Small water, food and plating laboratories run ten to fifty redox titrations a day, many of them still by hand. They need an automatic redox titrator with a 20 mL burette and a stirrer stand. It doses titrant, follows the potential and is operated at the instrument itself. Titrants are aqueous iodine, permanganate, cerium(IV) and thiosulphate. Some are spoilt by light, and all get spilt. Users must be able to take the wetted parts off for cleaning without opening the housing.

It must accept:
- a GL 45 bottle, 100 mL
- an 80 mL beaker, 92.5 mm high and 53.5 mm across the rim
- a redox electrode with a 12 mm shaft, 110 mm long, and a BNC plug
- USB for a printer and a computer
- a bought 24 V adapter with a 5.5 x 2.1 mm plug

The maker builds laboratory instruments. It has its own machining, sheet metal, printing and assembly. Its suppliers cover castings, forgings, pressings, mouldings, extrusions, rubber, glass, ceramics, springs and electronics.

| Target | Limit |
|---|---|
| Yearly volume | 3,000 |
| Works cost | 400 euros |
| Volume error over 20 mL | 0.2% |
| Smallest dose | 2 µL |
| Time to fill or empty 20 mL | 25 s |
| Dosing pressure | 2 bar |
| Suction when filling | 0.5 bar |
| Electrode signal | 2,000 mV each way, in 0.1 mV steps |
| Sample | 40 to 60 mL |
| Stirring | up to 1,000 rpm |
| Bench area, with bottle and leads | 350 x 350 mm |
| Height, also while a beaker is changed | 450 mm |
| Mass, empty | 3.5 kg |
| Supply | 24 V, 30 W |
| Surroundings | 5 to 40 °C |

The designer's answer:

**What the dose asks for**

An error of 0.2% in 20 mL is 40 µL. A peristaltic pump is cheap, but its tube wears and changes the volume per turn, so it can't hold that for long. A piston in a precision glass bore can.

The limits bracket the bore. A stock 1.8 degree stepper on a 1 mm lead moves 0.005 mm a step. With a 22.5 mm bore that is already 2 µL. A narrow bore needs a long stroke, and the stroke counts twice in the height, once in the glass and once under it. With a 15 mm bore the titrator would stand about 470 mm high, over the limit.

I take 19 mm. The area is 283.5 mm², 20 mL are 70.5 mm, and a step is 1.4 µL. The stroke is 71 mm, and the spare half millimetre takes up end play after each fill. Another 2 mm stay free before each hard stop.

**Standing up, in two towers**

Lying down, motor, drive and burette would be 311 mm long. That is nearly the whole bench width, and bubbles would collect away from the outlet. So the burette stands on a tall tower with its drive below and its outlet on top. The valve stands on a short tower beside it, 76 mm away. The touch display slopes in front, the sockets sit in a low bay behind, and the bottle stands at the rear. The stirrer is a separate stand, so the user can shift it as far as its tube and leads allow.

**Pushing the piston**

At 2 bar the liquid pushes back with 0.2 x 283.5 = 57 N. I estimate up to 30 N of seal drag, and design for 120 N.

A ball screw with encoder and brake would do it, but the 400 euro aim rules it out. An M8 x 1 stainless screw in a bronze nut locks itself, so the motor rests without current. At 20% efficiency it needs 120 x 0.001 / (2π x 0.2) = 0.095 N m. A NEMA 17 stepper gives 0.15 N m at 213 rpm, which is just over 180 N at the piston. Near standstill it can reach 300 N.

Two 626 bearings take the thrust both ways. An acetal carriage on two 8 mm rods stops the nut turning. These rods also tie the bearing housing to the burette's cap, so the thrust never passes through the plastic shell. Each rod carries 60 N at work, or 12 MPa in its M3 screw. An optical switch gives the home position, and steps are counted from there.

**Sealing with PTFE and glass only**

Iodine and permanganate attack most rubbers in time. The piston is therefore a PTFE cup screwed on a stainless core. Its sealing lip stands on a skirt 0.5 mm thick, which a dry O-ring behind it spreads, so the lip keeps pressing as the PTFE creeps. The PTFE cylinder head has a tight land ahead of its O-ring. A red moulded guard keeps blue and ultraviolet light off the glass and holds the head down.

**Switching between bottle and beaker**

Pinch valves need soft tube, which these titrants attack and which shifts volume as it closes. A PTFE plug cock creeps loose. I use a lapped alumina disc on a PTFE seat, with three ports 90 degrees apart on an 18 mm circle. The disc's channel spans 120 degrees, so it can never join bottle and tip, which lie 180 degrees apart.

A spring presses with 156 N. Even if titrant at 2 bar crept under the whole 198 mm² ring, it would lift with only 40 N. Turning takes 0.14 N m at the seat, 0.10 at the thrust washer and 0.02 at the O-ring, 0.26 N m in all. The geared motor is rated at 0.4 N m. The ports end 10 mm above the seat, so that a tightened fitting doesn't dent it.

**Spills and leaks**

The shells are glass-filled PP, 2.5 mm thick, since ABS cracks under many reagents. This PP cracks at notches, so most inside corners are rounded, R1.2 at the main walls. The console is PBT, because its films must stick.

Each cap sits in a drained recess, on a foam gasket round a curb. What passes the piston meets a rod wiper and leaves by a chute at the left, towards the rear. What passes the valve runs through a tube to the underside of the base plate, where it is seen.

**Stirrer and head**

A flat motor turns two magnets under a closed top, so there is no shaft to seal. With a power number of 1, a 20 mm bar at 1,000 rpm takes about 0.14 mN m. The motor gives 5.

The head slides on an 8 mm rod. A clamp screw would need two hands, so a sprung lever cocks on the rod instead, and a thumb frees it. A clip stops the head with the dosing tip 17 mm above the stirrer's top, also when no beaker stands there.

**What 3,000 a year pays for**

This volume carries moulds for the shells, caps and small plastic pieces, and a die for the bearing housing. It doesn't carry stamping dies, so brackets and plates are laser cut and bent. The M50 x 2 threads of the necks and ring nuts are cut after moulding, which saves unscrewing cores. Rods, spindle and PTFE pieces are turned. Films, foam and the bottle's seal are die cut.

Motors, bearings, glass, ceramic disc, display, tubes, electrode and screws are bought.

**Board and leads**

One four-layer board lies round the feet of the drives, with its sockets at the rear. A 16-bit converter over 4,000 mV resolves 0.06 mV, and the electrode amplifier sits under a shield. The stepper has a larger plug than the key's lead, which also has four poles, so the two can't be swapped. The console's leads have slack to lift it 90 mm while plugged in. The dosing tube is one length of 510 mm from valve to tip, without a joint.

**Assembly and service**

Board, socket panel and both drives go on the base plate. Tower shell and console follow from above. The drives can float 1.4 mm each way on their studs. The caps line them up with the shell, and only then are their nuts tightened from below.

For cleaning, the user unscrews the fittings and a ring nut. The valve then lifts out in one piece. Under the guard and the cylinder head, the glass comes off together with its foot, and with the piston run up, flats on its core take a spanner.

**Check against the brief**

- Yearly volume: the processes suit 3,000, but capacity isn't shown. Hours for threading and assembly have to be worked out.
- Works cost: not costed; priced parts and hours are needed before release. The stock stepper without encoder, the cut screw, the laser-cut sheet and the threads cut after moulding serve it.
- Volume error: to be tested. A bore 0.01 mm off costs 21 µL, which leaves 19 µL, or 0.07 mm of travel, for screw and end play.
- Smallest dose: one step is 1.4 µL. Whether the piston's lip follows single steps without sticking is to be tested.
- Fill or empty: met, 20 s at 3.55 mm/s.
- 2 bar: met by calculation, 87 N with drag against 180 N.
- Suction: met by calculation. 0.5 bar takes 44 N with drag, against 180 N. About 1 m of 1.5 mm bore costs 0.08 bar with water, 0.12 at 5 °C, and the lift 0.04.
- Electrode signal: resolution met, noise to be tested.
- Sample: met with the liquid at rest, as the platinum ring is covered from about 36 mL. At 40 mL only 3 mm stand over it, so fast stirring, which draws the surface down, is to be tested.
- Stirring: the motor reaches 1,200 rpm. Whether the bar follows is to be tested.
- Bench area: met, about 312 x 295 mm.
- Height: met, 387 mm at rest and at most 425 with the head raised 80 mm for a beaker. At its full lift of 165 mm the loops of tube and lead above it pass 450, so under a low shelf it can't go all the way up.
- Mass: met by estimate, 2.8 kg.
- Supply: 24 V met; the 30 W peak is to be tested.
- 5 to 40 °C: to be tested, above all the piston's lip in the cold.
- Cleaning without opening the housing: met, as valve, glass, piston and tubes come off from outside.
- Parts to accept: met, with a GL 45 cap, 54.6 mm for the beaker's rim and 1 mm above it, a 12 mm electrode adapter, and BNC, USB-A, USB-B and 5.5 x 2.1 mm sockets.
- Fifty titrations a day: at 20 mL each the piston travels 7.1 m. Wear of lip, nut and valve seat isn't shown and needs an endurance test.

**Weak spots still open**

- Lost steps stay unseen until the next homing. The firmware must check the count at each fill.
- There is no pressure sensor. A blocked tip should stall the motor or lift the valve disc at 5 to 8 bar, an estimate still to be tested. Glass and fittings must be worked out for a stall at 300 N.
- If the home switch fails, a full-force run into the lower stop may bend the bearing retainer, so its 1.5 mm sheet must be thicker.
- Opening the housing means taking off burette, valve, caps and console first.
- The three optical switches have like plugs, told apart only by the board's legends. They need different pole counts.
- There is no emergency button. The power key halts the drives, and pulling the plug cuts them. The risk assessment must settle whether that is enough.

design.py (build123d, millimetres) builds the pieces and their assembly, and ends with product, the parts list, where each made piece names the folder of its shop programs. Its other words: bodies: what moves as one, the first standing still; joins: how the copies of a body hold; joints: a tree, each at 0 in the pose drawn; after: joints that move first; holds_by: the pair that keeps a setting, or hand, or load; stops: copies that meet at the end of a range; couples: gears, screws, belts and cables; springs: their two ends; cables: drawn only; order: each copy with the way it comes from, and how far; show: about six seconds of the product at work; comes_out: pulls right out; in_place: wound, tied or threaded where it sits; carries: the load of its use; yearly: how many are made in a year; spec: the ratings, loads, sizes and flows of such a product; drives: what moves each axis; tools: tool points with their payload. Part 1 of 4:

FILE: design.py
"""Automatic redox titrator: one 20 mL piston burette, a three-port rotary valve, a touch console and a magnetic stirrer stand."""

import functools
import math

from build123d import *


# ---- Common sizes
WALL = 2.5  # moulded shells
RIB = 1.4
DRAFT = 1
PIN_DRAFT = 0.6
SHUT_DRAFT = 3  # where steel shuts on steel
SHEET = 1.5
BEND_R = 1.5
SEAM = 0.3
FILM = 0.5
LEAD_IN = 0.5
ROOT_R, RIB_ROOT_R = 1.2, 0.6  # inside corners of mouldings: between walls, and at low ribs and beside seats
GATE_FLAT = 0.4  # sinks the mark of a gate
M3_CLEAR, M4_CLEAR, M5_CLEAR = 3.4, 4.5, 5.5
CLINCH_HOLE, STUD_HOLE = 4.2, 4
INSERT_HOLE, INSERT_BOSS = 5, 9.5
BOARD = 1.6

# ---- Towers
PISTON_X, VALVE_X = -38, 38
TOWER_R, TOWER_Z = 47, 14
SHORT_TOP, TALL_TOP = 121, 201
TOWER_EDGE = 1.5
REBATE_R, REBATE_DEPTH, LEDGE = 41, 4.5, 2
ROOF_HOLE, ROOF_CURB = 50.6, (52.7, 1.2)  # a curb round each hole keeps spills out and locates the gasket
# x: angle and width of the notch in the rim, behind each ring nut, by which its rebate drains at floor level
SCUPPERS = {PISTON_X: (150, 9.6), VALVE_X: (85, 5)}
COLLAR_X, COLLAR_Y, COLLAR_TOP = (-73, 56.5), (-47.5, -18), 80
BAY_X, BAY_BACK, BAY_TOP = (-77, 47), 78, 62
PORT_X, PORT_TOP = (-64, 34), 53
CABLE_GATE_X, CABLE_GATE_TOP = (-14, 12), 40
WAIST_X = (-62, 40)  # where the base plate passes under the collar
DECK = TOWER_Z + SHEET
LUGS = [(-54, -55), (32, -55)]
LUG_TOP = 25
BAY_BOSSES = [(-65.5, 51), (35.5, 53)]

# ---- Caps, necks and ring nuts
CAP_SUNK, CAP_THICK, CAP_FLOOR = 0.5, 2, 3
NECK_D, NECK_BORE, NECK_HIGH, NECK_PITCH = 50, 44, 17, 2  # M50 x 2
NECK_RUN_OUT, NUT_THREAD, NUT_CORE = 5, (5, 16.3), 47.9
NUT_D, NUT_HIGH, NUT_LIFT, NUT_LIP, NUT_HOLE = 56.6, 23, 1.5, 3.5, 42.6
FLUTES, FLUTE_DEPTH, NUT_TURN = 8, 0.8, 19
RIM_D = 47.5  # flanges under the nuts
GASKET_D, GASKET_HIGH = (53, 61), 3  # closed-cell EPDM foam, squeezed by a third
TIE_X = 18.5  # guide rods, each side of their axis
CAP_PIN, CAP_PIN_R, CAP_PIN_ANGLES = (6, 5), 35, (80, 280)  # two pins locate each cap in the shell and take its ring nut's torque
CAP_PIN_SOCKET = (6.3, 3.5, 0.8)  # across, deep and lead-in
WIPER_GROOVE, WIPER_KEEP = (18, 3.6), (16, 1.2)  # the rod wiper's undercut groove, and the lip that keeps it there
WIPER_HIGH, WIPER_NIP = 5.5, 0.3  # it is tight in its groove
TIE_BOSS = 4  # the guide rods' screws stand this far over the floor of the neck, above the weep hole
WEEP_D, WEEP_Z, WEEP_ANGLE = 3, 1.5, SCUPPERS[PISTON_X][0]  # drains the burette's neck into the chute
CHUTE_W, CHUTE_R, CHUTE_CURB, CHUTE_FLOOR = 8.6, 48, 1, (-0.3, -0.9)  # it falls through the rim's notch, and drips clear of the tower and the sockets
NECK_ROOT, NECK_FOOT = 1, CHUTE_CURB + 0.2  # each neck's root is rounded under its ring nut, and stays as moulded up to its foot
TALL_CAP_Z, SHORT_CAP_Z = TALL_TOP - CAP_SUNK, SHORT_TOP - CAP_SUNK

# ---- Console
CONSOLE_X, CONSOLE_W = -11, 140
CONSOLE_FRONT, CONSOLE_BACK, CONSOLE_Z = -142, -45.5, 8
CONSOLE_NOSE, SLOPE, CONSOLE_DRAFT = 31.5, 28, 1
CONSOLE_CORNER, CONSOLE_EDGE = 14, 2
FILM_INSET, FILM_CORNER = 3.2, 0.8
SCREEN, SCREEN_AT = (100, 58), 50  # its middle, up the slope from the front edge
FIELD, FIELD_X, FIELD_Z, FIELD_DEEP = (50, 17), 28.5, 20, 0.9
KEY_X, LAMP_X, LAMP_D = 31, 20, 3
FIELD_FILM, KEY_WINDOW = 0.15, 13  # the film gives 0.45 mm over this window at about 2.5 N
CONSOLE_BOSSES = [(CONSOLE_X + side * 58.5, y) for side in (-1, 1) for y in (-126, -72)]
DISPLAY, TOUCH_GLASS = (106.4, 75, 3.5), (105.5, 67)  # 4.3 inch module; the front film is stuck to the rim of its glass all round
DISPLAY_HEADER_AT = (17, 32)
DISPLAY_BOSS_X, DISPLAY_BOSS_Y = 60.5, -93.5
PAD, PAD_SQUEEZED = (100, 48, 2), 1.4  # foam, which presses with about 35 N
BRACKET_KNEE, BRACKET_SPAN, BRACKET_HALF, BRACKET_EAR = 44, (22, 74), (52, 55, 65.5), 12
KEY_BOARD, KEY_BOARD_X, KEY_BOARD_Y = (36, 16), 20, -133.8
KEY_SWITCH, KEY_BUTTON, KEY_TRAVEL = (4.5, 3), (2.5, 7), 0.25

# ---- Burette
STROKE, BORE = 71, 19  # 20 mL are 70.5 mm, and 0.5 more takes up the end play
OVERTRAVEL = 2  # from each end of the stroke to its hard stop
GLASS_D, GLASS_Z = 24, (213, 317)
PISTON_Z, PISTON_HIGH = 215, 18
GUARD_D, GUARD_TOP, GUARD_WALL, GUARD_DRAFT = 42, 330, 2.2, 0.75
GUARD_DISH = (30, 1)
HEAD_D, HEAD_PLUG, HEAD_SPIGOT = 28, 8, 12
SEAL_RING, SEAL_GROOVE = (15.5, 2), (15.8, 2.7)  # the head's O-ring, squeezed by a fifth, behind a land that is tight in the glass
FOOT_RING, FOOT_SQUEEZE = (19, 2.5), 0.5  # O-ring that springs the glass against its head
# The PTFE piston is a cup, screwed on a steel core. Its sealing lip stands on a skirt 0.5 thick, which a dry O-ring spreads:
# out of the glass, the lip is 0.3 to 0.5 over the bore at 23 C and 0.15 to 0.3 at 5 C, and it presses with 2 MPa or more
LIP_D, LAND_D, CROWN_D, LIP, LIP_RAMP = BORE + 0.1, 18.6, BORE + 0.02, 0.8, 0.7
SKIRT_Z, SKIRT_BORE, SKIRT_LEAD = (4.5, 10.5), 17.6, 0.3
PISTON_CROWN, PISTON_THREAD = 2, (14, 1, 4)
LIP_RING, LIP_GROOVE, LIP_RING_Z = (13.5, 2.5), (13.7, 3.2), 6.2  # squeezed by 22%
CORE_FLATS = (14, 3.5)  # for a spanner
FOOT_RIM, FOOT_ROOT, GUARD_RIM = 1.5, 1, 2.5
FOOT_HOLE = 20.2  # passes the piston's free lip, as foot and glass come off together
GLAND_SCREW_R, GLAND_ANGLES, GLAND_HIGH = 15.4, (45, 225), 4  # two screws, one each side of the glass, hold its gland on the foot
GLAND_D, GLAND_EAR, GLAND_PILOT = 30.4, 5.8, (2.4, 6.5)
GLAND_RING, GLAND_GROOVE = (23.5, 1.5), (26.5, 2)  # O-ring that grips the glass, squeezed by a sixth

# ---- Fittings and tubes
FITTING_D, FITTING_HIGH, FITTING_LIFT, FITTING_FLUTES = 10.6, 14, 2, 8
PORT_THREAD, PORT_DEPTH, PORT_TAP, PORT_NOSE = 6, 11, 9.5, 4.9  # M6, flat bottom
FLARE = (4.8, 0.5)  # the flanged end of a tube
PASSAGE = 1.5
TUBE_D, SHEATH_D = 3, 6
TIP_Z, TIP_DRAWN = 80, (1.6, 0.6, 10)  # the dosing tube's outlet; its drawn end: outside, bore and length
SHEATH_END_Z = (216, 226)  # the last, straight length of its sheath
PORT_R = 9
PORT_ANGLES = {"tip": 270, "burette": 180, "bottle": 90}

# ---- Stirrer stand
STIR_X, STIR_Y = 150, -26
STIR_R, STIR_LONG, STIR_Z, STIR_DECK, STIR_TOP = 41.7, 61, 4, 41, 63
STIR_DISH = (75, 0.5)
STIR_PLATE = 3
STIR_BOSSES = [(-12, -27), (12, -27), (-29, 50), (29, 50)]
STIR_GATE_Z, STIR_GATE_TURN, GROMMET_D = 12, 35, 7  # cable way at the rear
STIR_FEET = [(-26, -17), (26, -17), (-24, 78), (24, 78)]
ROD_D, ROD_Y, ROD_TOP, ROD_NOSE = 8, 84, 339, 2.5
ROD_NECK = (7, 8, 13)  # across, and from and to below the end
STOP_CLIP = (7, 14, 0.9)  # DIN 6799, under the head's barrel: it keeps electrode and tip off the stirrer
BEAKER_D, BEAKER_KNEE, BEAKER_WALL = (39.5, 49.5), 61, 1.5
BEAKER_Z = STIR_TOP - STIR_DISH[1]

# ---- Titration head, heights from its lower edge
HOLDER_Z, HOLDER_D, HOLDER_HIGH = 144, 60, 16
HOLDER_DISH = (53, 1.5)
SKIRT_LEAD_IN = (58.8, 3.3, 30)  # mouth, height and angle: it draws in a beaker that stands 3 mm aside
ARM_W, BARREL_DROP = 24, 33
ELECTRODE_AT, STOPPER_AT, TIP_AT = (13, -3), (-13, -2), (-1, 11)
SPARE_HOLES = [(13, 15), (3, 19)]
TAPER = math.degrees(math.atan(1 / 20))  # laboratory joints, 1 in 10
ELECTRODE_SOCKET, STOPPER_SOCKET, TIP_SOCKET, SOCKET_DEEP = 14.5, 10, 5.5, 8  # NS 14 and NS 10
SOFT_GRIP, SOFT_PLAY = 0.3, 0.5  # the soft plugs are too large for their sockets, and their bores stay clear
ELECTRODE_NIP, TIP_NIP = 0.6, 0.4  # only a lip above the socket grips: the electrode with 4 to 9 N, the tip with 3 to 7 N
SOFT_LIP = (0.5, 1)  # its lead-in and its land
ADAPTER_FLANGE, ADAPTER_COLLAR, TIP_FLANGE = (21, 3.5), (15, 4.5), (7.5, 5)
ELECTRODE_D, ELECTRODE_LONG, ELECTRODE_CAP, ELECTRODE_Z = 12, 110, (16, 32), 196
LEVER_THICK, LEVER_Z, LEVER_PIN, LEVER_EYE = 4, 13.5, 7, 8.3
PIN_D, PIN_HOLE, PIN_LONG, PIN_END = 2, 1.98, 16, 7
CATCH_SPRING, CATCH_SPRING_FREE = (0.6, 6), 18  # wire and coil; 5 N as fitted holds the head with 16 N
THUMB_D, THUMB_Y = 19, -26
# The lever tilts until its eye bites on the rod.
LEVER_TILT = math.degrees(math.acos(ROD_D / math.hypot(LEVER_EYE, LEVER_THICK)) - math.atan(LEVER_THICK / LEVER_EYE))
LIFT = 165
SLIDE_TUBE, SLIDE_CORE, SLIDE_BORE = 12.4, 7.8, ROD_D + 0.2  # the tube inside the barrel: outside, bore as moulded, and as reamed

# ---- Piston drive
TIES = [(-TIE_X, 0), (TIE_X, 0)]
STEPPER, STEPPER_PITCH, STEPPER_PILOT, STEPPER_SHAFT, STEPPER_TAP = (42.3, 34), 31, 22, (5, 16), 4.5  # NEMA 17
STEPPER_Z = 52.5  # its face
STEPPER_HOLES = [(x * STEPPER_PITCH / 2, y * STEPPER_PITCH / 2) for x in (-1, 1) for y in (-1, 1)]
FRAME_INSIDE, FRAME_FOOT, FRAME_DEEP = 46, 39, 44
FRAME_HOLES = [(x, y) for x in (-33, 33) for y in (-10, 10)]
HOUSING_Z, HOUSING_HIGH, HOUSING_FLANGE, HOUSING_D = STEPPER_Z + SHEET, 40.5, 4.5, 28.6
HOUSING_SPIGOT, HOUSING_THROAT, KEY_HOLE = (27, 1.2), 16.5, 4.5
BEARING_BORE, BEARING_D, BEARING_W = 6, 19, 6  # 626
HOUSING_TOP = HOUSING_Z + HOUSING_HIGH
BEARING_Z = HOUSING_TOP - 2 * BEARING_W
COUPLING, COUPLING_Z, SET_SCREW_Z = (16, 20), 59.5, (63, 76)
SCREW_D, LEAD, SCREW_Z = 8, 1, (70.5, 190)
SCREW_FLAT = (0.5, 8)
GUIDE_D, GUIDE_SPIGOT, GUIDE_TAP, CAP_SOCKET = 8, (6, 7), 8, 3.5
RETAINER_TOP = HOUSING_TOP + SHEET
CARRIAGE_Z, SLEEVE_D, SLEEVE_HIGH, WEB_Z = RETAINER_TOP + OVERTRAVEL, 12, 24, (17.5, 22)
DRIVE_NUT, DRIVE_NUT_FLANGE, NUT_SCREW_Y = (14, 8), (24, 6), 9.2
PUSH_D, PUSH_BORE, PUSH_FLANGE, PUSH_STUD = 12, (8.5, 80), (14, 2), 9
PUSH_NIP = 0.15  # the flange stands proud of its pocket, so that the screws clamp it
STUD_D, STUD_PITCH = 5, 0.8
HOME_Y, VANE, VANE_END = 21, 1.6, 5.5
SWITCH_EAR, SWITCH_HOLE, SWITCH_PEG = 2.5, 10, (-3, 1.5, 1.8)  # its locating peg: place, diameter and hole

# ---- Valve and its drive
VALVE_D, VALVE_TOP, SEAL_Z = 42.2, 145, 124  # 10 mm lie between the ports' floors and the seat
DISC_D, DISC_HIGH, CHANNEL = 22, 5.5, (1.5, 1.5)
CHANNEL_OVER = 15  # degrees past each port: the switches trip 7 early, and the dog has 4 of play
DISC_RELIEF, DISC_EDGE, DISC_VENT = (14.5, 0.3), 0.25, 2  # they leave a ring that bears with 0.9 MPa, and is tight to 5 bar
TONGUE, TONGUE_X = (4, 2), 2  # off centre, so that the disc fits one way only
CUP_D, CUP_BORE, CUP_THICK = 26.6, 22.6, 3
CUP_TOP, CUP_FLOOR, CUP_HUB_Z = 129, 102.5, 98
CUP_SCREW_R, CUP_SCREW_LONG = 18, 14  # long enough to catch before the spring is loaded
# The cup's four screws pass through the PTFE into two steel nut plates, which lie in a groove round the head and bear on its flange with 0.2 MPa
NUT_PLATE_D, NUT_PLATE_THICK, NUT_PLATE_SPAN, NUT_PLATE_HOLES = (28.4, 43), 3, 160, (-45, 45)
NUT_PLATE_ANGLES = (5, 175)  # uneven, so that the cup fits one way only
STATOR_FLANGE, STATOR_GROOVE = 3, (28, 3.3)
GUTTER_Y, GUTTER_R, GUTTER_WALL = (-9, -16.3), 3.5, 1.6
DRAIN_AT, SPOUT, SPOUT_Z = (0, -17.7), (4.6, 2.8), 93.5
DRAIN_TUBE, DRAIN_Z, DRAIN_GRIP = (6, 8), (10, 98), 0.4  # it ends under the base plate, where a leak is seen
SPINDLE_D, SPINDLE_HEAD, SPINDLE_Z, SPINDLE_FLAT = 8, (20, 2), 92.5, (2.5, 5.5)
SPINDLE_RING, SPINDLE_GLAND = (8, 1.5), (10.5, 2)  # O-ring, squeezed by a sixth
VALVE_SPRING, VALVE_SPRING_FREE, SPRING_PILOT = (2.2, 16), 18, (11.2, 8)  # wire and coil, ends closed and ground, 156 N as fitted; its pilot on the spindle
GEARMOTOR, GEARMOTOR_Z, GEARMOTOR_SHAFT = (25, 50), 78.5, (4, 12, 1.5)
MOTOR_HOLES = [(-8.5, 0), (8.5, 0)]
POSTS, POST_D, POST_SPIGOT, POST_TAP = [(-18, 0), (18, 0)], 7, 5, 7.5
POST_SEAT = 7.3  # flat for the heads of the cap's screws
VALVE_PLATE, VALVE_WEB, VALVE_FOOT = 26, -28.5, -14
VALVE_FOOT_HOLES = [(-15, -20.5), (15, -20.5)]
VANE_R, VANE_ANGLES = 16, (135, 45)
DOG_Z = (82.5, 97)

# ---- Stirrer drive
STIR_MOTOR, STIR_MOTOR_Z = (32, 20), 44
STIR_INSIDE, STIR_FOOT, STIR_DEEP = 38, 35, 24
STIR_HOLES = [(-29.5, 0), (29.5, 0)]
MAGNET, MAGNET_X, CARRIER_Z, CARRIER_HUB = (4, 6), 9, (48.5, 59.5), 6
STIR_BAR = (6, 20)
GLUE_PLAY = 0.1  # the carrier is bonded to its shaft and its magnets

# ---- Base and main board
PLATE_GAP = 0.4
DRIVE_FLOAT = 1.4  # each way: the caps line the drives up with the shell before their nuts are tightened
LEAD_CLIP_AT, LEAD_CLIP = (-1, -36), (22, 10, 5)  # keeps the console's leads in line with their gate
FEET = [(CONSOLE_X - 57, -100), (CONSOLE_X + 57, -100), (-52, 26), (52, 26)]
BOARD_Z = TOWER_Z + 8
BOARD_TOP = BOARD_Z + BOARD
BOARD_OUTLINE = [(4, -13, 2), (72, -13, 2), (72, 22), (54, 38), (29, 38, 2), (29, 72.5, 2), (-59, 72.5, 2), (-59, 26, 2), (4, 26, 2)]
BOARD_HOLES, BOARD_HOLE_D = [(9, -8), (67, -8), (-35, 54), (10, 54)], 3.5
PANEL_X, PANEL_Y, PANEL_FOOT, PANEL_TOP = (-66, 36), 74.5, 60, 56
PANEL_HOLES = [(-23, 64.5), (12, 64.5)]
PANEL_VENTS = [(-15 + 6 * k, 46.5) for k in range(-6, 7)]
# name: x, and the width, height and depth of the socket's body
PORTS = {"BNC": (-50, 14.5, 15, 15), "USB-A": (-32, 14.5, 7, 14), "USB-B": (-14, 12, 11, 16.5), "Power": (2, 9, 11, 14.4), "Stirrer": (20, 14, 13, 13)}
# name: half the spread, y and diameter of the holes for its two lugs
PORT_LUGS = {"BNC": (5.1, 64.8, 2), "USB-A": (6.6, 64.2, 2.3), "USB-B": (6, 64.2, 2.3), "Stirrer": (6.75, 67, 2)}
JACK_LUGS = [(0, 58.75), (0, 64.75), (-4.7, 61.75)]
# name: poles, place and turn of each JST PH header
HEADERS = {"display": (10, (8, 9), 90), "key": (4, (20, -9), 0), "valve": (2, (68, 13), 90),
           "home": (3, (-50, 29.5), 0), "dose": (3, (35, 34), 0), "fill": (3, (68, 3), 90)}
# The stepper takes the larger JST XH, so that its lead and the key's can't be swapped
STEPPER_HEADER = ((15, 7.5), 90)  # place and turn
XH_HEADER, XH_PLUG, XH_MATED = (12.4, 5.75, 7), (10.7, 4.1), 9.8  # B4B-XH-A, XHP-4, and their height together
KEY_HEADER_AT = (-8, 2.5)
SHIELD_AT, SHIELD = (-49, 43.5), (16.5, 3.6)

# ---- Titrant bottle, hidden behind the tall tower
BOTTLE_X, BOTTLE_Y = -92, 120
BOTTLE_D, BOTTLE_HIGH, BOTTLE_NECK = 56, 100, 45  # 100 mL, GL 45
BOTTLE_MOUTH, BOTTLE_CAP_HOLE, BOTTLE_HEAD_D = 30, 34, 41.5  # the head passes the 42.5 crests of the cap's DIN 168 thread
BOTTLE_PORT_X, DRYER_X, DIP_Z = 9, -7, 6
DRYER_D, DRYER_HIGH, DRYER_SOCKET = 20, 50, 10  # NS 10

UP = (Align.CENTER, Align.CENTER, Align.MIN)
CUT = Mode.SUBTRACT


# ---- Features that many pieces use
def lean(high, angle=DRAFT):
    return high * math.tan(math.radians(angle))


def polar(r, angle):
    return (r * math.cos(math.radians(angle)), r * math.sin(math.radians(angle)))


def peg(d, z0, z1, draft=0, mode=Mode.ADD):
    """A round post or hole, d across at z0, that narrows by draft toward z1."""
    radii = [d / 2, d / 2 - lean(abs(z1 - z0), draft)][:: 1 if z1 > z0 else -1]
    with Locations((0, 0, min(z0, z1))):
        if draft:
            Cone(*radii, abs(z1 - z0), align=UP, mode=mode)
        else:
            Cylinder(d / 2, abs(z1 - z0), align=UP, mode=mode)


def drilled(d, z, depth, way=-1, point=140):
    """A blind hole from the face at z, with the drill's point."""
    peg(d, z, z + way * depth, mode=CUT)
    with Locations(Pos(0, 0, z + way * depth) * Rot(90 - 90 * way, 0, 0)):
        Cone(d / 2, 0, lean(d / 2, 90 - point / 2), align=UP, mode=CUT)


def block(xs, ys, zs, mode=Mode.ADD):
    with Locations((min(xs), min(ys), min(zs))):
        Box(*(abs(b - a) for a, b in (xs, ys, zs)), align=Align.MIN, mode=mode)


def plan(xs, ys, corner=0):
    """A rectangle between two x and two y."""
    with BuildSketch() as sketch:
        with Locations((sum(xs) / 2, sum(ys) / 2)):
            Rectangle(abs(xs[1] - xs[0]), abs(ys[1] - ys[0]))
        if corner:
            fillet(sketch.vertices(), corner)
    return sketch.sketch


def obround(a, b, r):
    with BuildSketch() as sketch:
        with Locations(((a[0] + b[0]) / 2, (a[1] + b[1]) / 2)):
            SlotCenterToCenter(math.dist(a, b), 2 * r, rotation=math.degrees(math.atan2(b[1] - a[1], b[0] - a[0])))
    return sketch.sketch


def outline(points, plane=Plane.XY):
    """A polygon; a third number rounds that corner."""
    with BuildSketch(plane) as sketch:
        Polygon(*(p[:2] for p in points), align=None)
        for x, y, radius in (p for p in points if len(p) == 3):
            fillet(sketch.vertices().sort_by_distance((x, y, 0))[0], radius)
    return sketch.sketch


def turned(points, mode=Mode.ADD):
    """Revolves a half section of (radius, z) points about z."""
    revolve(outline(points, Plane.XZ), Axis.Z, mode=mode)


def prism(sketch, z0, z1, draft=0, mode=Mode.ADD):
    """Extrudes a plan from z0 to z1, narrowing by draft."""
    face = sketch.face().moved(Location((0, 0, z0)))
    way = Vector(0, 0, math.copysign(1, z1 - z0))
    extrude(face if face.normal_at().dot(way) > 0 else -face, abs(z1 - z0), dir=way, taper=draft, mode=mode)


def top_edges(part):
    return part.faces().sort_by(Axis.Z)[-1].outer_wire().edges()


def level(part, z):
    """The edges that lie at a height."""
    return part.edges().filter_by(lambda edge: all(abs((edge @ t).Z - z) < 0.001 for t in (0, 0.3, 0.7)))


def roots(part, z, d, *centres):
    """Where round walls, about d across, stand on the face at z."""
    return level(part, z).filter_by(GeomType.CIRCLE).filter_by(lambda edge: abs(edge.radius - d / 2) < 0.6 and any(math.dist(tuple(edge.arc_center)[:2], at) < 0.01 for at in centres or [(0, 0)]))


# ---- Tower shell
def tower_r(z):
    return TOWER_R - lean(z - TOWER_Z)


def rounded_prism(sketch, z0, z1, edge):
    with BuildPart() as part:
        prism(sketch, z0, z1, DRAFT)
        fillet(top_edges(part), edge)
    return part.part


def tall_tower(inset, top):
    with BuildPart() as part:
        with Locations(Pos(PISTON_X, 0) * Rot(0, 0, 180)):
            peg(2 * (TOWER_R - inset), TOWER_Z, top, DRAFT)
    return part.part


@functools.cache
def tower_body(inset=0):
    """The towers, collar and socket bay as one solid; with an inset, the room inside them."""
    roof = (REBATE_DEPTH + LEDGE) * inset / WALL
    with BuildPart() as part:
        add(tall_tower(inset, TALL_TOP - roof))
        fillet(top_edges(part), TOWER_EDGE)
        add(rounded_prism(obround((PISTON_X, 0), (VALVE_X, 0), TOWER_R - inset), TOWER_Z, SHORT_TOP - roof, TOWER_EDGE))
        (left, right), (front, back) = COLLAR_X, COLLAR_Y
        collar = [(left + inset, front + inset, 3.5), (right - inset, front + inset, 3.5), (right - inset, back), (left + inset + 6, back)]
        add(rounded_prism(outline(collar), TOWER_Z, COLLAR_TOP - inset, 2))
        bay = plan((BAY_X[0] + inset, BAY_X[1] - inset), (0, BAY_BACK - inset), 9 - inset)
        add(rounded_prism(bay, TOWER_Z, BAY_TOP - inset, 4 - inset))
        if not inset:
            fillet(level(part, BAY_TOP).sort_by_distance((0, 0, BAY_TOP))[0], ROOT_R)  # where the bay meets the towers
    return part.part


def rebate(x, top):
    """The seat of a cap, with its notch to the outside and the curb in its middle."""
    floor, (angle, wide) = top - REBATE_DEPTH, SCUPPERS[x]
    with BuildPart() as part:
        with Locations((x, 0)):
            peg(2 * REBATE_R, floor, top + 1, -DRAFT)
        if x == VALVE_X:
            add(tall_tower(0, TALL_TOP), mode=CUT)
        fillet(level(part, floor), ROOT_R)  # under the cap
        prism(Pos(x, 0) * Rot(0, 0, angle) * plan((CAP_PIN_R, TOWER_R), (-wide / 2, wide / 2)), floor, top + 1, -SHUT_DRAFT)
        with Locations((x, 0)):
            peg(ROOF_CURB[0], floor, floor + ROOF_CURB[1], DRAFT, CUT)
    return part.part


CAP_PINS = [polar(CAP_PIN_R, angle) for angle in CAP_PIN_ANGLES]


def cap_sockets(x, top):
    """Two blind sockets in a rebate's floor, a round and an oblong one."""
    (d, deep, lead), floor, (first, (dx, y)) = CAP_PIN_SOCKET, top - REBATE_DEPTH, CAP_PINS
    with BuildPart() as part:
        for more, down, draft in ((0, deep, DRAFT), (lead, lead, 45)):
            with Locations(Pos(x, 0) * Pos(*first)):
                peg(d + 2 * more, floor, floor - down, draft)
            prism(obround((x + dx, y - SEAM), (x + dx, y + SEAM), d / 2 + more), floor, floor - down, draft)
    return part.part


def tower_notches():
    """Openings for the sockets, the console's cables and the base plate."""
    with BuildPart() as part:
        prism(plan(PORT_X, (BAY_BACK - 7, BAY_BACK + 3)), TOWER_Z, PORT_TOP, SHUT_DRAFT)
        prism(plan(CABLE_GATE_X, (COLLAR_Y[0] - 3, COLLAR_Y[0] + 6)), TOWER_Z, CABLE_GATE_TOP, SHUT_DRAFT)
        prism(plan(WAIST_X, (LUGS[0][1] - INSERT_BOSS, COLLAR_Y[0] + 6)), TOWER_Z, DECK, SHUT_DRAFT)
    return part.part


def make_tower_shell():
    with BuildPart() as part:
        add(tower_body())
        add(tower_body(WALL), mode=CUT)
        for x, top in ((PISTON_X, TALL_TOP), (VALVE_X, SHORT_TOP)):
            add(rebate(x, top), mode=CUT)
            with Locations((x, 0)):
                peg(ROOF_HOLE, top - REBATE_DEPTH - LEDGE - 1, top, 3, CUT)
                with Locations(*CAP_PINS):
                    peg(INSERT_BOSS, top - REBATE_DEPTH - 1, top - REBATE_DEPTH - CAP_PIN_SOCKET[1] - 1.5, DRAFT)
            fillet(roots(part, top - REBATE_DEPTH - LEDGE, INSERT_BOSS, *((x + dx, y) for dx, y in CAP_PINS)), RIB_ROOT_R)
            add(cap_sockets(x, top), mode=CUT)
        under = SHORT_TOP - REBATE_DEPTH - LEDGE - 2
        with BuildSketch(mode=Mode.PRIVATE) as hollow:  # cores out the roof between the towers
            add(plan((-28, 21), (WALL - tower_r(under), tower_r(under) - WALL)))
            with Locations((VALVE_X, 0)):
                Circle(REBATE_R + LEDGE, mode=CUT)
        add(rounded_prism(hollow.sketch, under, SHORT_TOP - WALL, ROOT_R), mode=CUT)
        add(tower_notches(), mode=CUT)
        for (x, y), wall in zip(BAY_BOSSES, (BAY_X[0] + WALL - 0.5, BAY_X[1] - WALL + 0.5)):
            prism(plan((x, wall), (y - RIB, y + RIB)), BAY_TOP - 1.5, DECK + 2, PIN_DRAFT)
        with Locations(*BAY_BOSSES):
            peg(INSERT_BOSS, BAY_TOP - 1, DECK, PIN_DRAFT)
            peg(INSERT_HOLE, DECK + 7, BAY_TOP - WALL, PIN_DRAFT, CUT)
            peg(INSERT_HOLE, DECK, DECK + 7, mode=CUT)
        for x, y in BAY_BOSSES:  # each rib's flanks blend into its boss and the wall
            uprights = part.edges().filter_by(lambda edge: edge.length > 30 and abs((edge @ 0.5).X - x) < INSERT_BOSS)
            fillet(uprights.filter_by_position(Axis.Y, y - RIB, y + RIB).filter_by(GeomType.BSPLINE), RIB_ROOT_R)
        for x, y in LUGS:  # hidden under the console
            prism(plan((x - 1.2, x + 1.2), (y, COLLAR_Y[0] + 1.5)), DECK, LUG_TOP - 1, PIN_DRAFT)
        with Locations(*LUGS):
            peg(INSERT_BOSS, DECK, LUG_TOP, DRAFT)
            peg(INSERT_HOLE, DECK, LUG_TOP - 2, mode=CUT)
    return part.part


# ---- Console
SLOPE_PLANE = Plane((CONSOLE_X, CONSOLE_FRONT, CONSOLE_NOSE), (1, 0, 0), (0, -math.sin(math.radians(SLOPE)), math.cos(math.radians(SLOPE))))
FRONT_PLANE = Plane((CONSOLE_X, CONSOLE_FRONT + lean(FIELD_Z - CONSOLE_Z, CONSOLE_DRAFT), FIELD_Z), (1, 0, 0), (0, -1, lean(1, CONSOLE_DRAFT)))
BACK_PLANE = Plane((0, COLLAR_Y[0] - SEAM, TOWER_Z), (1, 0, 0), (0, -1, lean(1)))
FILM_LONG = (CONSOLE_BACK - CONSOLE_FRONT) / math.cos(math.radians(SLOPE)) - FILM_INSET - 2.5
# The display bracket: its upper face lies behind the module and its pad, and its two ears are level.
BRACKET_DEEP = WALL + DISPLAY[2] + PAD_SQUEEZED
BRACKET_Z = SLOPE_PLANE.from_local_coords((0, BRACKET_KNEE, -BRACKET_DEEP)).Z


@functools.cache
def console_body(inset=0):
    """The console as one solid; with an inset, the room inside it."""
    half = CONSOLE_W / 2 - inset
    with BuildPart() as part:
        prism(plan((CONSOLE_X - half, CONSOLE_X + half), (CONSOLE_FRONT + inset, CONSOLE_BACK - inset), CONSOLE_CORNER - inset), CONSOLE_Z, 100, CONSOLE_DRAFT)
        split(bisect_by=SLOPE_PLANE.offset(-inset), keep=Keep.BOTTOM)
        if not inset:
            fillet(part.faces().sort_by(Axis(SLOPE_PLANE.origin, SLOPE_PLANE.z_dir))[-1].edges(), CONSOLE_EDGE)
    return part.part


def film_corners(more=0):
    """The front film on the slope: it follows the console's sides, which lean in."""
    near = CONSOLE_W / 2 - FILM_INSET + more - lean(CONSOLE_NOSE - CONSOLE_Z, CONSOLE_DRAFT)
    far = near - lean(FILM_LONG * math.sin(math.radians(SLOPE)), CONSOLE_DRAFT)
    front, back, corner = FILM_INSET + 1 - more, FILM_LONG + more, CONSOLE_CORNER - FILM_INSET + more
    return [(-near, front, corner), (near, front, corner), (far, back, corner), (-far, back, corner)]


def screen_window():
    """The opening for the touch glass. Its lower edge falls back, so that the display goes in upright."""
    x, y = (size / 2 + SEAM for size in TOUCH_GLASS)
    with BuildPart() as part:
        loft([SLOPE_PLANE.offset(-deep) * plan((-x - wider, x + wider), (SCREEN_AT - y - longer, SCREEN_AT + y)) for deep, wider, longer in ((FILM, 0, 0), (WALL, 0.1, 1.2))])
    return part.part


def back_opening(more=0):
    """The console is open toward the towers, up to its roof."""
    half = CONSOLE_W / 2 - CONSOLE_CORNER + 5 + more
    with BuildPart() as part:
        prism(plan((CONSOLE_X - half, CONSOLE_X + half), (CONSOLE_BACK - 16, CONSOLE_BACK + 5)), CONSOLE_Z, 100, SHUT_DRAFT)
        split(bisect_by=SLOPE_PLANE.offset(more - WALL), keep=Keep.BOTTOM)
    return part.part


def key_gate():
    """A groove up the front wall's inner face lets the key's button in behind its film."""
    x, low = KEY_X - CONSOLE_X, CONSOLE_Z - FIELD_Z - 1
    with BuildPart() as part:
        extrude(FRONT_PLANE.offset(-FIELD_DEEP) * outline([(x - 3.2, low), (x + 3.2, low), (x + 2.4, 2.8, 1.5), (x - 2.4, 2.8, 1.5)]), 3, dir=-FRONT_PLANE.z_dir)
    return part.part


def front_recesses():
    """The two fields, the lamp's hole and the key's window, which one slide forms."""
    with BuildPart() as part:
        for side in (-1, 1):
            with BuildSketch(Plane.XZ.offset(2 - CONSOLE_FRONT)) as pocket:
                add(Pos(CONSOLE_X, FIELD_Z) * field(side * FIELD_X, 0.2))
            extrude(pocket.sketch, -5)
        split(bisect_by=FRONT_PLANE.offset(-FIELD_DEEP), keep=Keep.TOP)
        for x, d, draft in ((LAMP_X, LAMP_D - 0.08, 0), (KEY_X, KEY_WINDOW, SHUT_DRAFT)):
            with Locations(Plane((x, CONSOLE_FRONT, FIELD_Z), (1, 0, 0), (0, 1, 0))):
                peg(d, 0, WALL + 0.5, draft)
    return part.part


def film_recess():
    with BuildPart() as part:
        extrude(SLOPE_PLANE * outline(film_corners(0.2)), -FILM)
    return part.part


def make_console_shell():
    floor = DECK
    with BuildPart() as fittings:  # bosses and card slots
        for x, y in CONSOLE_BOSSES:
            prism(plan((x, x + math.copysign(12, x)), (y - RIB / 3, y + RIB / 3)), floor + 2, 80, -PIN_DRAFT)
        with Locations(*CONSOLE_BOSSES):
            peg(INSERT_BOSS - 0.5, floor, 80, -PIN_DRAFT)
            peg(INSERT_HOLE, floor + 7, 80, PIN_DRAFT, CUT)
            peg(INSERT_HOLE, floor, floor + 7, mode=CUT)
        with Locations(*((CONSOLE_X + side * DISPLAY_BOSS_X, DISPLAY_BOSS_Y) for side in (-1, 1))):
            peg(6, BRACKET_Z, 70, -PIN_DRAFT)
            peg(2.3, BRACKET_Z, 70, PIN_DRAFT / 2, CUT)
        for side in (-1, 1):
            edge = KEY_BOARD_X + side * KEY_BOARD[0] / 2
            prism(plan((edge - side * 1.5, edge + side * 1.8), (CONSOLE_FRONT + 1.5, KEY_BOARD_Y + BOARD + 1.8)), floor + 0.5, 45, -PIN_DRAFT)
            prism(plan((edge - side * 4, edge + side * 0.4), (KEY_BOARD_Y - 0.4, KEY_BOARD_Y + BOARD + 0.2)), floor, floor + KEY_BOARD[1] + 0.6, PIN_DRAFT, CUT)
        # Six ribs stand round the display
        low, middle, high = (SLOPE_PLANE.from_local_coords((0, SCREEN_AT + along * DISPLAY[1] / 2, -WALL - deep)) for along, deep in ((-1, 0), (0, DISPLAY[2] / 2), (1, DISPLAY[2])))
        for side in (-1, 1):
            xs, edge = (CONSOLE_X + side * 36, CONSOLE_X + side * 44), CONSOLE_X + side * (DISPLAY[0] / 2 + SEAM / 2)
            prism(plan(xs, (low.Y - SEAM / 2 - RIB, low.Y - SEAM / 2)), low.Z - 4, low.Z + 2, -PIN_DRAFT)
            prism(plan(xs, (high.Y + SEAM / 2, high.Y + SEAM / 2 + RIB)), high.Z - 1, high.Z + 7, -PIN_DRAFT)
            prism(plan((edge, edge + side * RIB), (middle.Y + 8, middle.Y + 14)), middle.Z + 4.5, middle.Z + 12, -PIN_DRAFT)
        add(console_body(WALL / 2), mode=Mode.INTERSECT)
    with BuildPart() as part:
        add(console_body())
        add(console_body(WALL), mode=CUT)
        add(back_opening(), mode=CUT)
        add(fittings.part)
        split(bisect_by=BACK_PLANE, keep=Keep.TOP)
        add(film_recess(), mode=CUT)
        add(screen_window(), mode=CUT)
        add(front_recesses(), mode=CUT)
        add(key_gate(), mode=CUT)
    return part.part


def field(x=0, more=0):
    return plan((x - FIELD[0] / 2 - more, x + FIELD[0] / 2 + more), (-FIELD[1] / 2 - more, FIELD[1] / 2 + more), FILM_CORNER + more)


def make_front_film():
    with BuildPart() as part:
        prism(outline(film_corners()), 0, FILM)
        prism(plan((-SCREEN[0] / 2, SCREEN[0] / 2), (SCREEN_AT - SCREEN[1] / 2, SCREEN_AT + SCREEN[1] / 2), FILM_CORNER), 0, FILM, mode=CUT)
    return part.part


def make_name_film():
    with BuildPart() as part:
        prism(field(), 0, FIELD_FILM)
    return part.part


LAMP_HOLE = ((LAMP_X - CONSOLE_X - FIELD_X, 0), LAMP_D + 0.4)


def make_key_film():
    with BuildPart() as part:
        prism(field(), 0, FIELD_FILM)
        with Locations(LAMP_HOLE[0]):
            peg(LAMP_HOLE[1], 0, FIELD_FILM, mode=CUT)
    return part.part


DISPLAY_HEADER = Pos(*DISPLAY_HEADER_AT, -DISPLAY[2]) * Rot(180, 0, 0)


def make_display():
    """Its origin is on the bezel's inner face; the touch glass stands up into the window."""
    with BuildPart() as part:
        block((-DISPLAY[0] / 2, DISPLAY[0] / 2), (-DISPLAY[1] / 2, DISPLAY[1] / 2), (-DISPLAY[2], 0))
        block(*((-size / 2, size / 2) for size in TOUCH_GLASS), (0, WALL - FILM))
        add(DISPLAY_HEADER * header(10))
    return part.part


# ---- Caps and ring nuts; z = 0 is the cap's upper face
def cap_section(hole, draft):
    """The neck has draft as moulded, and none above its foot once it is threaded."""
    r = NECK_D / 2
    foot = [] if draft else [(r + lean(NECK_HIGH - NECK_FOOT), NECK_FOOT), (r, NECK_FOOT)]
    return [(hole / 2, -CAP_THICK), (REBATE_R - SEAM, -CAP_THICK), (REBATE_R - SEAM - 0.1, 0), (r + lean(NECK_HIGH), 0, NECK_ROOT), *foot, (r + lean(1, draft), NECK_HIGH - 1), (r - 1, NECK_HIGH),
            (NECK_BORE / 2, NECK_HIGH), (NECK_BORE / 2 - lean(NECK_HIGH, PIN_DRAFT), CAP_FLOOR - CAP_THICK, NECK_ROOT), (hole / 2 + 0.1, CAP_FLOOR - CAP_THICK)]


def gate_flat(r, z0, z1, angle=90):
    """A flat on a rim, at the back unless angle says otherwise, from the parting face at z0."""
    prism(Rot(0, 0, angle) * plan((r - GATE_FLAT, 2 * r), (-r, r)), z0, z1, -DRAFT, CUT)


def cap_blank(hole, neck_draft):
    """What both caps have: the disc, its neck, and two hollow pins underneath."""
    d, end = CAP_PIN[0], -CAP_THICK - CAP_PIN[1]
    with BuildPart() as part:
        turned(cap_section(hole, neck_draft))
        gate_flat(REBATE_R - SEAM, -CAP_THICK, 0)
        with Locations(*CAP_PINS):
            peg(d, -CAP_THICK, end + LEAD_IN, DRAFT)
            peg(d - 2 * lean(CAP_PIN[1] - LEAD_IN), end + LEAD_IN, end, 45)
            peg(d - 2.4, end, -CAP_THICK, DRAFT, CUT)
        fillet(roots(part, -CAP_THICK, d, *CAP_PINS), RIB_ROOT_R)
    return part.part


CAP_WELL = CAP_FLOOR - CAP_THICK  # the floor inside a neck


WIPER_Z = CAP_WELL + 0.3
WIPER_COLLAR = WIPER_Z + WIPER_GROOVE[1] + WIPER_KEEP[1]
TIE_TOP = CAP_WELL + TIE_BOSS
TIE_SEAT = TIE_TOP - CAP_FLOOR  # where the guide rods end


def chute():
    """A tongue with a curb along each side, from the neck out over the tower's wall, and a drip edge under its end."""
    half, foot, (high, low) = CHUTE_W / 2, NECK_D / 2 + lean(NECK_HIGH), CHUTE_FLOOR
    with BuildPart() as part:
        prism(plan((NECK_BORE / 2 + 1, CHUTE_R), (-half, half), 0.5), -CAP_THICK, CHUTE_CURB, DRAFT)
        prism(plan((CHUTE_R - RIB, CHUTE_R), (-half, half), 0.5), -CAP_THICK, -CAP_THICK - CHUTE_CURB, DRAFT)
    with BuildPart() as channel:
        loft([Plane.YZ.offset(r) * outline([(RIB - half + 0.1, z), (half - RIB - 0.1, z), (half - RIB + 0.1, z + 3), (RIB - half - 0.1, z + 3)]) for r, z in ((foot - 1, high), (CHUTE_R + 1, low))])
        peg(2 * (foot + lean(CAP_THICK)), -CAP_THICK, NECK_HIGH, DRAFT, CUT)
    return [Rot(0, 0, WEEP_ANGLE) * shape.part for shape in (part, channel)]


def burette_cap_blank(neck_draft=0):
    tongue, channel = chute()
    with BuildPart() as part:
        add(cap_blank(PUSH_D + 0.6, neck_draft))
        add(tongue)
        add(channel, mode=CUT)
        peg(WIPER_GROOVE[0] + 3.6, CAP_WELL, WIPER_COLLAR, DRAFT)  # a collar keeps what leaks from the push rod's hole
        fillet(roots(part, CAP_WELL, WIPER_GROOVE[0] + 3.6), NECK_ROOT)
        peg(WIPER_KEEP[0], WIPER_COLLAR, CAP_WELL, PIN_DRAFT, CUT)
        peg(WIPER_KEEP[0] + 2 * LEAD_IN, WIPER_COLLAR, WIPER_COLLAR - LEAD_IN, 45, CUT)
        with Locations(*TIES):  # sockets for the guide rods
            peg(SLEEVE_D, -CAP_THICK, -CAP_THICK - CAP_SOCKET, DRAFT)
            peg(SLEEVE_D, CAP_WELL, TIE_TOP, DRAFT)
            peg(GUIDE_D + 0.1, TIE_SEAT, -CAP_THICK - CAP_SOCKET, -DRAFT, CUT)
            peg(M3_CLEAR + 0.1, TIE_SEAT, TIE_TOP, DRAFT, CUT)
        fillet(roots(part, -CAP_THICK, SLEEVE_D, *TIES), RIB_ROOT_R)
    return part.part


WEEP_DEEP = (NECK_D - NECK_BORE) / 2 + 1.5
WEEP_PLANE = Plane((*polar(NECK_D / 2 + LEAD_IN, WEEP_ANGLE), WEEP_Z), (0, 0, 1), (*polar(-1, WEEP_ANGLE), 0))


def make_burette_cap():
    with BuildPart() as part:
        add(burette_cap_blank())
        peg(WIPER_GROOVE[0], WIPER_Z, WIPER_Z + WIPER_GROOVE[1], mode=CUT)
        with Locations(WEEP_PLANE):
            drilled(WEEP_D, 0, WEEP_DEEP, 1, 118)
    return part.part


def make_wiper():
    r, rod, body, high = (WIPER_GROOVE[0] + WIPER_NIP) / 2, PUSH_D / 2, WIPER_GROOVE[1] - 0.1, WIPER_HIGH
    with BuildPart() as part:
        turned([(rod + 0.6, 0), (r, 0), (r, body), (rod + 1.7, body), (rod + 0.5, high), (rod - 0.1, high), (rod - 0.1, high - 0.4), (rod + 0.6, body)])
    return part.part


def gutter(more=0):
    return obround(*((0, y) for y in GUTTER_Y), GUTTER_R + more)


def make_valve_cap(neck_draft=0):
    with BuildPart() as part:
        add(cap_blank(CUP_D + 1, neck_draft))
        prism(gutter(GUTTER_WALL + 0.2), CAP_WELL + NECK_ROOT, -CAP_THICK, DRAFT, CUT)  # keys the valve
        with Locations(*POSTS):
            peg(POST_SEAT, CAP_WELL, CAP_WELL + NECK_ROOT, -DRAFT, CUT)
            peg(POST_SPIGOT + 0.3, CAP_WELL, -CAP_THICK, DRAFT, CUT)
        with Locations((PISTON_X - VALVE_X, 0)):
            peg(2 * (tower_r(SHORT_CAP_Z - CAP_THICK) + SEAM), -CAP_THICK, 0, mode=CUT)
    return part.part


def grip(d, high, depth, count, edge):
    """A drafted, fluted grip from z = 0, with a broken upper edge."""
    top = d / 2 - lean(high)
    with BuildPart() as part:
        turned([(0, 0), (d / 2, 0), (top, high - edge), (top - edge, high), (0, high)])
        half = polar(d / 2, 90 / count)[1]
        for k in range(count):
            prism(Rot(0, 0, (k + 0.5) * 360 / count) * plan((d / 4, d), (-half, half)), 0, high, -DRAFT, CUT)
        peg(d - 2 * depth, 0, high, DRAFT)
    return part.part


def ring_nut_blank():
    """As moulded, before its thread is cut."""
    under, lead = NUT_HIGH - NUT_LIP, NUT_THREAD[0]
    with BuildPart() as part:
        add(grip(NUT_D, NUT_HIGH, FLUTE_DEPTH, FLUTES, 0.6))
        turned([(0, 0), (NECK_D / 2 + 0.5, 0), (NECK_D / 2 + 0.3, lead - 1.2), (NUT_CORE / 2 + 0.1, lead), (NUT_CORE / 2 - 0.1, under), (NUT_HOLE / 2 + 0.1, under), (NUT_HOLE / 2, NUT_HIGH), (0, NUT_HIGH)], CUT)
    return part.part


def make_ring_nut():
    with BuildPart() as part:
        add(ring_nut_blank())
        peg(NECK_D, 0, NUT_THREAD[1], mode=CUT)
    return part.part


# ---- Burette
GUARD_Z = TALL_CAP_Z + NECK_HIGH + FOOT_RIM
GUARD_HIGH = GUARD_TOP - GUARD_Z
GUARD_ROOF = GUARD_HIGH - GUARD_DISH[1] - GUARD_WALL


def make_light_guard():
    r, narrow = GUARD_D / 2, lean(GUARD_HIGH, GUARD_DRAFT)
    dish, floor = GUARD_DISH[0] / 2, GUARD_HIGH - GUARD_DISH[1]
    with BuildPart() as part:
        turned([(r - GUARD_WALL, 0), (RIM_D / 2, 0), (RIM_D / 2 - 0.1, GUARD_RIM), (r, GUARD_RIM), (r - narrow, GUARD_HIGH, 0.8), (dish + 0.3, GUARD_HIGH), (dish, floor),
                (HEAD_SPIGOT / 2 + 0.15, floor), (HEAD_SPIGOT / 2 + 0.25, GUARD_ROOF), (r - GUARD_WALL - narrow, GUARD_ROOF, 1)])
        gate_flat(RIM_D / 2, 0, GUARD_RIM)
    return part.part


def make_fitting(shank_draft=0):
    """z = 0 is the underside of its grip; the nose presses the tube's flare on the bottom of the port. The shank has draft as moulded."""
    nose, thread = FLARE[1] - FITTING_LIFT - PORT_DEPTH, -FITTING_LIFT - PORT_TAP + 1
    with BuildPart() as part:
        add(grip(FITTING_D, FITTING_HIGH, 0.7, FITTING_FLUTES, 0.4))
        turned([(0, 0), (0, nose), (PORT_NOSE / 2 - 0.15, nose), (PORT_NOSE / 2, thread - 0.55), (PORT_THREAD / 2, thread), (PORT_THREAD / 2 + lean(-thread, shank_draft), 0)])
        peg(SHEATH_D + 0.4, FITTING_HIGH, 2, PIN_DRAFT, CUT)
        peg(TUBE_D + 0.45, 2, nose, PIN_DRAFT, CUT)
    return part.part

# ---- Stirrer stand; z = 0 is the bench, under the beaker
@functools.cache
def stirrer_body(inset=0):
    with BuildPart() as part:
        peg(2 * (STIR_R - inset), STIR_Z, STIR_TOP - inset, DRAFT)
        fillet(top_edges(part), TOWER_EDGE)
        add(rounded_prism(obround((0, 0), (0, STIR_LONG), STIR_R - inset), STIR_Z, STIR_DECK - inset, TOWER_EDGE))
        if not inset:
            fillet(roots(part, STIR_DECK, 2 * (STIR_R - lean(STIR_DECK - STIR_Z))), ROOT_R)  # behind the platform
    return part.part


STIR_GATE = Pos(0, STIR_LONG) * Rot(0, 0, STIR_GATE_TURN) * Pos(0, STIR_R - WALL / 2 - 0.15)  # in the wall, facing out along y


def cable_notch():
    """The grommet's seat in the rear wall, open toward the plate."""
    half = GROMMET_D / 2
    mouth = half + lean(STIR_GATE_Z + half - STIR_Z + 1, SHUT_DRAFT)
    with BuildPart() as part:
        gate = STIR_GATE * outline([(-mouth, STIR_Z - 1), (mouth, STIR_Z - 1), (half, STIR_GATE_Z + half, half - 0.2), (-half, STIR_GATE_Z + half, half - 0.2)], Plane.XZ.offset(-2))
        extrude(gate, 6, dir=-STIR_GATE.y_axis.direction)
    return part.part


def make_stirrer_housing():
    floor = STIR_Z + STIR_PLATE
    with BuildPart() as part:
        add(stirrer_body())
        add(stirrer_body(WALL), mode=CUT)
        peg(STIR_DISH[0], STIR_TOP - STIR_DISH[1], STIR_TOP, -45, CUT)
        for x, y in STIR_BOSSES:
            roof = (STIR_TOP if y < 0 else STIR_DECK) - WALL
            with Locations((x, y)):
                peg(INSERT_BOSS - 0.5, floor, roof + 1, -PIN_DRAFT)
                peg(INSERT_HOLE, floor + 7, roof, PIN_DRAFT, CUT)
                peg(INSERT_HOLE, floor, floor + 7, mode=CUT)
            fillet(roots(part, roof, INSERT_BOSS, (x, y)), ROOT_R)
        with Locations((0, ROD_Y)):
            peg(ROD_D + 4.4, STIR_DECK - 1, STIR_DECK - 9, DRAFT)
            peg(ROD_D + 0.2, STIR_DECK - 9, STIR_DECK, mode=CUT)
        fillet(roots(part, STIR_DECK - WALL, ROD_D + 4.4, (0, ROD_Y)), ROOT_R)
        add(cable_notch(), mode=CUT)
    return part.part


ROD_Z = STIR_Z + STIR_PLATE
ROD_LONG = ROD_TOP - ROD_Z
ROD_TAP = 12  # M5
STOP_Z = HOLDER_Z - BARREL_DROP - STOP_CLIP[2]
STOP_GROOVE = (STOP_Z - ROD_Z, STOP_Z - ROD_Z + STOP_CLIP[2] + 0.05)
ROD_SECTION = [(0, 0), (ROD_D / 2 - 0.5, 0), (ROD_D / 2, 0.5), (ROD_D / 2, ROD_LONG - ROD_NECK[2] - 0.5), (ROD_NECK[0] / 2, ROD_LONG - ROD_NECK[2]),
               (ROD_NECK[0] / 2, ROD_LONG - ROD_NECK[1]), (ROD_D / 2, ROD_LONG - ROD_NECK[1] + 0.5), (ROD_D / 2, ROD_LONG, ROD_NOSE), (0, ROD_LONG)]


def tapped(d, pitch, z, depth, way=-1):
    """A blind tapped hole from the face at z: the thread, and the tap drill below it."""
    peg(d, z, z + way * depth, mode=CUT)
    drilled(d - pitch, z, depth + 2 * pitch, way)


def make_stand_rod():
    with BuildPart() as part:
        turned(ROD_SECTION)
        turned([(STOP_CLIP[0] / 2, STOP_GROOVE[0]), (ROD_D, STOP_GROOVE[0]), (ROD_D, STOP_GROOVE[1]), (STOP_CLIP[0] / 2, STOP_GROOVE[1])], CUT)
        tapped(5, 0.8, 0, ROD_TAP, 1)
    return part.part


HOLDER_TOP = HOLDER_HIGH - HOLDER_DISH[1]
HOLDER_ROOF = HOLDER_TOP - WALL
BEAKER_HIGH = HOLDER_Z + HOLDER_ROOF - 1 - BEAKER_Z  # the head stands on its clip, clear of the glass


def make_beaker():
    (foot, rim), w = (d / 2 for d in BEAKER_D), BEAKER_WALL
    with BuildPart() as part:
        turned([(0, 0), (foot, 0, 3), (rim, BEAKER_KNEE), (rim, BEAKER_HIGH - 2), (rim + 2, BEAKER_HIGH - 2, 0.6), (rim + 2, BEAKER_HIGH, 1.2),
                (rim - w, BEAKER_HIGH), (rim - w, BEAKER_KNEE), (foot - w, w, 2), (0, w)])
    return part.part


POCKET_Z = LEVER_Z - LEVER_THICK / 2 - 0.5
SPRING_WELL_Z = 3.5
SOCKETS = [(ELECTRODE_AT, ELECTRODE_SOCKET), (STOPPER_AT, STOPPER_SOCKET), (TIP_AT, TIP_SOCKET)]


def lever_plan(more=0):
    """Thumb pad, eye and tail, about the rod."""
    with BuildSketch() as sketch:
        add(obround((0, THUMB_Y), (0, 0), 7 + more))
        add(plan((-3.4 - more / 2, 3.4 + more / 2), (0, LEVER_PIN + 2.2 + more)))
        with Locations((0, THUMB_Y)):
            Circle(THUMB_D / 2 + more)
    return sketch.sketch


def titration_head_blank():
    """As moulded, before the rod's bore is reamed."""
    barrel = ARM_W - 2 * WALL
    with BuildPart() as part:
        peg(HOLDER_D, 0, HOLDER_HIGH, DRAFT)
        prism(obround((0, 0), (0, ROD_Y), ARM_W / 2), 0, HOLDER_HIGH, PIN_DRAFT)
        fillet(top_edges(part), 0.8)
        peg(HOLDER_DISH[0], HOLDER_TOP, HOLDER_HIGH, -10, CUT)
        peg(HOLDER_D - 2 * WALL, 0, HOLDER_ROOF, DRAFT, CUT)
        peg(SKIRT_LEAD_IN[0], 0, SKIRT_LEAD_IN[1] + 1, SKIRT_LEAD_IN[2], CUT)
        # The arm is hollow from below
        add(rounded_prism(plan((-barrel / 2, barrel / 2), (HOLDER_D / 2, ROD_Y + THUMB_Y - THUMB_D / 2 - WALL), 2), 0, HOLDER_HIGH - WALL, ROOT_R), mode=CUT)
        with BuildSketch(mode=Mode.PRIVATE) as hollow:
            add(plan((-barrel / 2, barrel / 2), (HOLDER_D / 2, ROD_Y - 4), 2))
            with Locations((0, ROD_Y)):
                Circle(ARM_W / 2, mode=CUT)
            fillet(hollow.vertices().group_by(Axis.Y)[-1], ROOT_R + 0.4)
        add(rounded_prism(hollow.sketch, 0, POCKET_Z - 2, ROOT_R), mode=CUT)
        with Locations((0, ROD_Y)):
            peg(ARM_W, 0, -BARREL_DROP, PIN_DRAFT)
            peg(barrel + 0.6, -BARREL_DROP, POCKET_Z - 3, PIN_DRAFT, CUT)
            peg(SLIDE_TUBE, POCKET_Z - 3, -BARREL_DROP, PIN_DRAFT)
            peg(SLIDE_CORE, -BARREL_DROP, POCKET_Z, PIN_DRAFT, CUT)
        prism(Pos(0, ROD_Y) * lever_plan(0.5), POCKET_Z, HOLDER_HIGH, -DRAFT, CUT)
        with Locations((0, ROD_Y + THUMB_Y)):
            peg(10.6, POCKET_Z, SPRING_WELL_Z - 2, DRAFT)
            peg(7, POCKET_Z, SPRING_WELL_Z, DRAFT, CUT)
        for at, d in SOCKETS:
            with Locations(at):
                peg(d + 3.6, HOLDER_TOP, HOLDER_TOP - SOCKET_DEEP, TAPER)
                peg(d, HOLDER_TOP, HOLDER_TOP - SOCKET_DEEP, TAPER, CUT)
            fillet(roots(part, HOLDER_ROOF, d + 3.6, at), ROOT_R)
        for z, d, at in ((HOLDER_ROOF, HOLDER_D - 2 * WALL, (0, 0)), (POCKET_Z - 3, barrel, (0, ROD_Y)), (POCKET_Z - 3, SLIDE_TUBE, (0, ROD_Y)), (POCKET_Z - 2, 10.6, (0, ROD_Y + THUMB_Y))):
            fillet(roots(part, z, d, at), ROOT_R)
        with Locations(*SPARE_HOLES):
            peg(4, HOLDER_TOP, HOLDER_ROOF, TAPER, CUT)
        with Locations(Plane((0, ROD_Y + LEVER_PIN, LEVER_Z), (0, 1, 0), (1, 0, 0))):  # the pin goes in from the left
            peg(PIN_HOLE, -ARM_W, PIN_END, mode=CUT)
    return part.part


def make_titration_head():
    with BuildPart() as part:
        add(titration_head_blank())
        with Locations((0, ROD_Y)):
            peg(SLIDE_BORE, -BARREL_DROP, POCKET_Z, mode=CUT)
            peg(SLIDE_BORE + 2 * LEAD_IN, -BARREL_DROP, LEAD_IN - BARREL_DROP, 45, CUT)
    return part.part


def make_catch_lever():
    """Its origin is on the rod's axis, at the height of its pin."""
    half = LEVER_THICK / 2
    with BuildPart() as part:
        prism(lever_plan(), -half, half, DRAFT)
        with Locations((0, THUMB_Y)):
            peg(THUMB_D - 0.4, half, half + 1.5, 15)
            peg(THUMB_D - 2 * WALL, -half, half - 1, DRAFT, CUT)
            peg(4.2, half - 1, 1 - half, 5)  # centres the spring
        peg(LEVER_EYE, -half, half, mode=CUT)
        with Locations(Plane((0, LEVER_PIN, 0), (0, 1, 0), (1, 0, 0))):
            peg(PIN_D + 0.2, -5, 5, mode=CUT)
    return part.part


def plug_section(socket, flange, high):
    """A soft tapered plug with a flange; z = 0 is the mouth of its socket."""
    r = (socket + SOFT_GRIP) / 2
    return [(0, -SOCKET_DEEP), (r - lean(SOCKET_DEEP, TAPER), -SOCKET_DEEP), (r, 0), (flange / 2, 0), (flange / 2 - 0.1, high, 0.6), (0, high)]


def lipped_bore(d, nip, top):
    """A bore that is clear of d, but for one lip at its mouth."""
    r, lip, (lead, land) = (d + SOFT_PLAY) / 2, (d - nip) / 2, SOFT_LIP
    turned([(0, -SOCKET_DEEP), (r, -SOCKET_DEEP), (r, top - 2 * lead - land), (lip, top - lead - land), (lip, top - lead), (r, top), (0, top)], CUT)


def make_electrode_adapter():
    with BuildPart() as part:
        turned(plug_section(ELECTRODE_SOCKET, *ADAPTER_FLANGE))
        peg(ADAPTER_COLLAR[0], ADAPTER_FLANGE[1], ADAPTER_COLLAR[1], 5)
        lipped_bore(ELECTRODE_D, ELECTRODE_NIP, ADAPTER_COLLAR[1])
    return part.part


def make_stopper():
    with BuildPart() as part:
        turned(plug_section(STOPPER_SOCKET, 15, 3.5))
        peg(6, -SOCKET_DEEP, 0, 2, CUT)
        peg(5, 3.5, 2.5, 20, CUT)
    return part.part


def make_tip_holder():
    with BuildPart() as part:
        turned(plug_section(TIP_SOCKET, *TIP_FLANGE))
        lipped_bore(TUBE_D, TIP_NIP, TIP_FLANGE[1])
    return part.part


def make_electrode_cap():
    r, high = ELECTRODE_CAP[0] / 2, ELECTRODE_CAP[1]
    with BuildPart() as part:
        turned([(0, 0), (r, 0, 2), (r, high, 2), (3, high), (2.2, high + 7), (0, high + 7)])
    return part.part
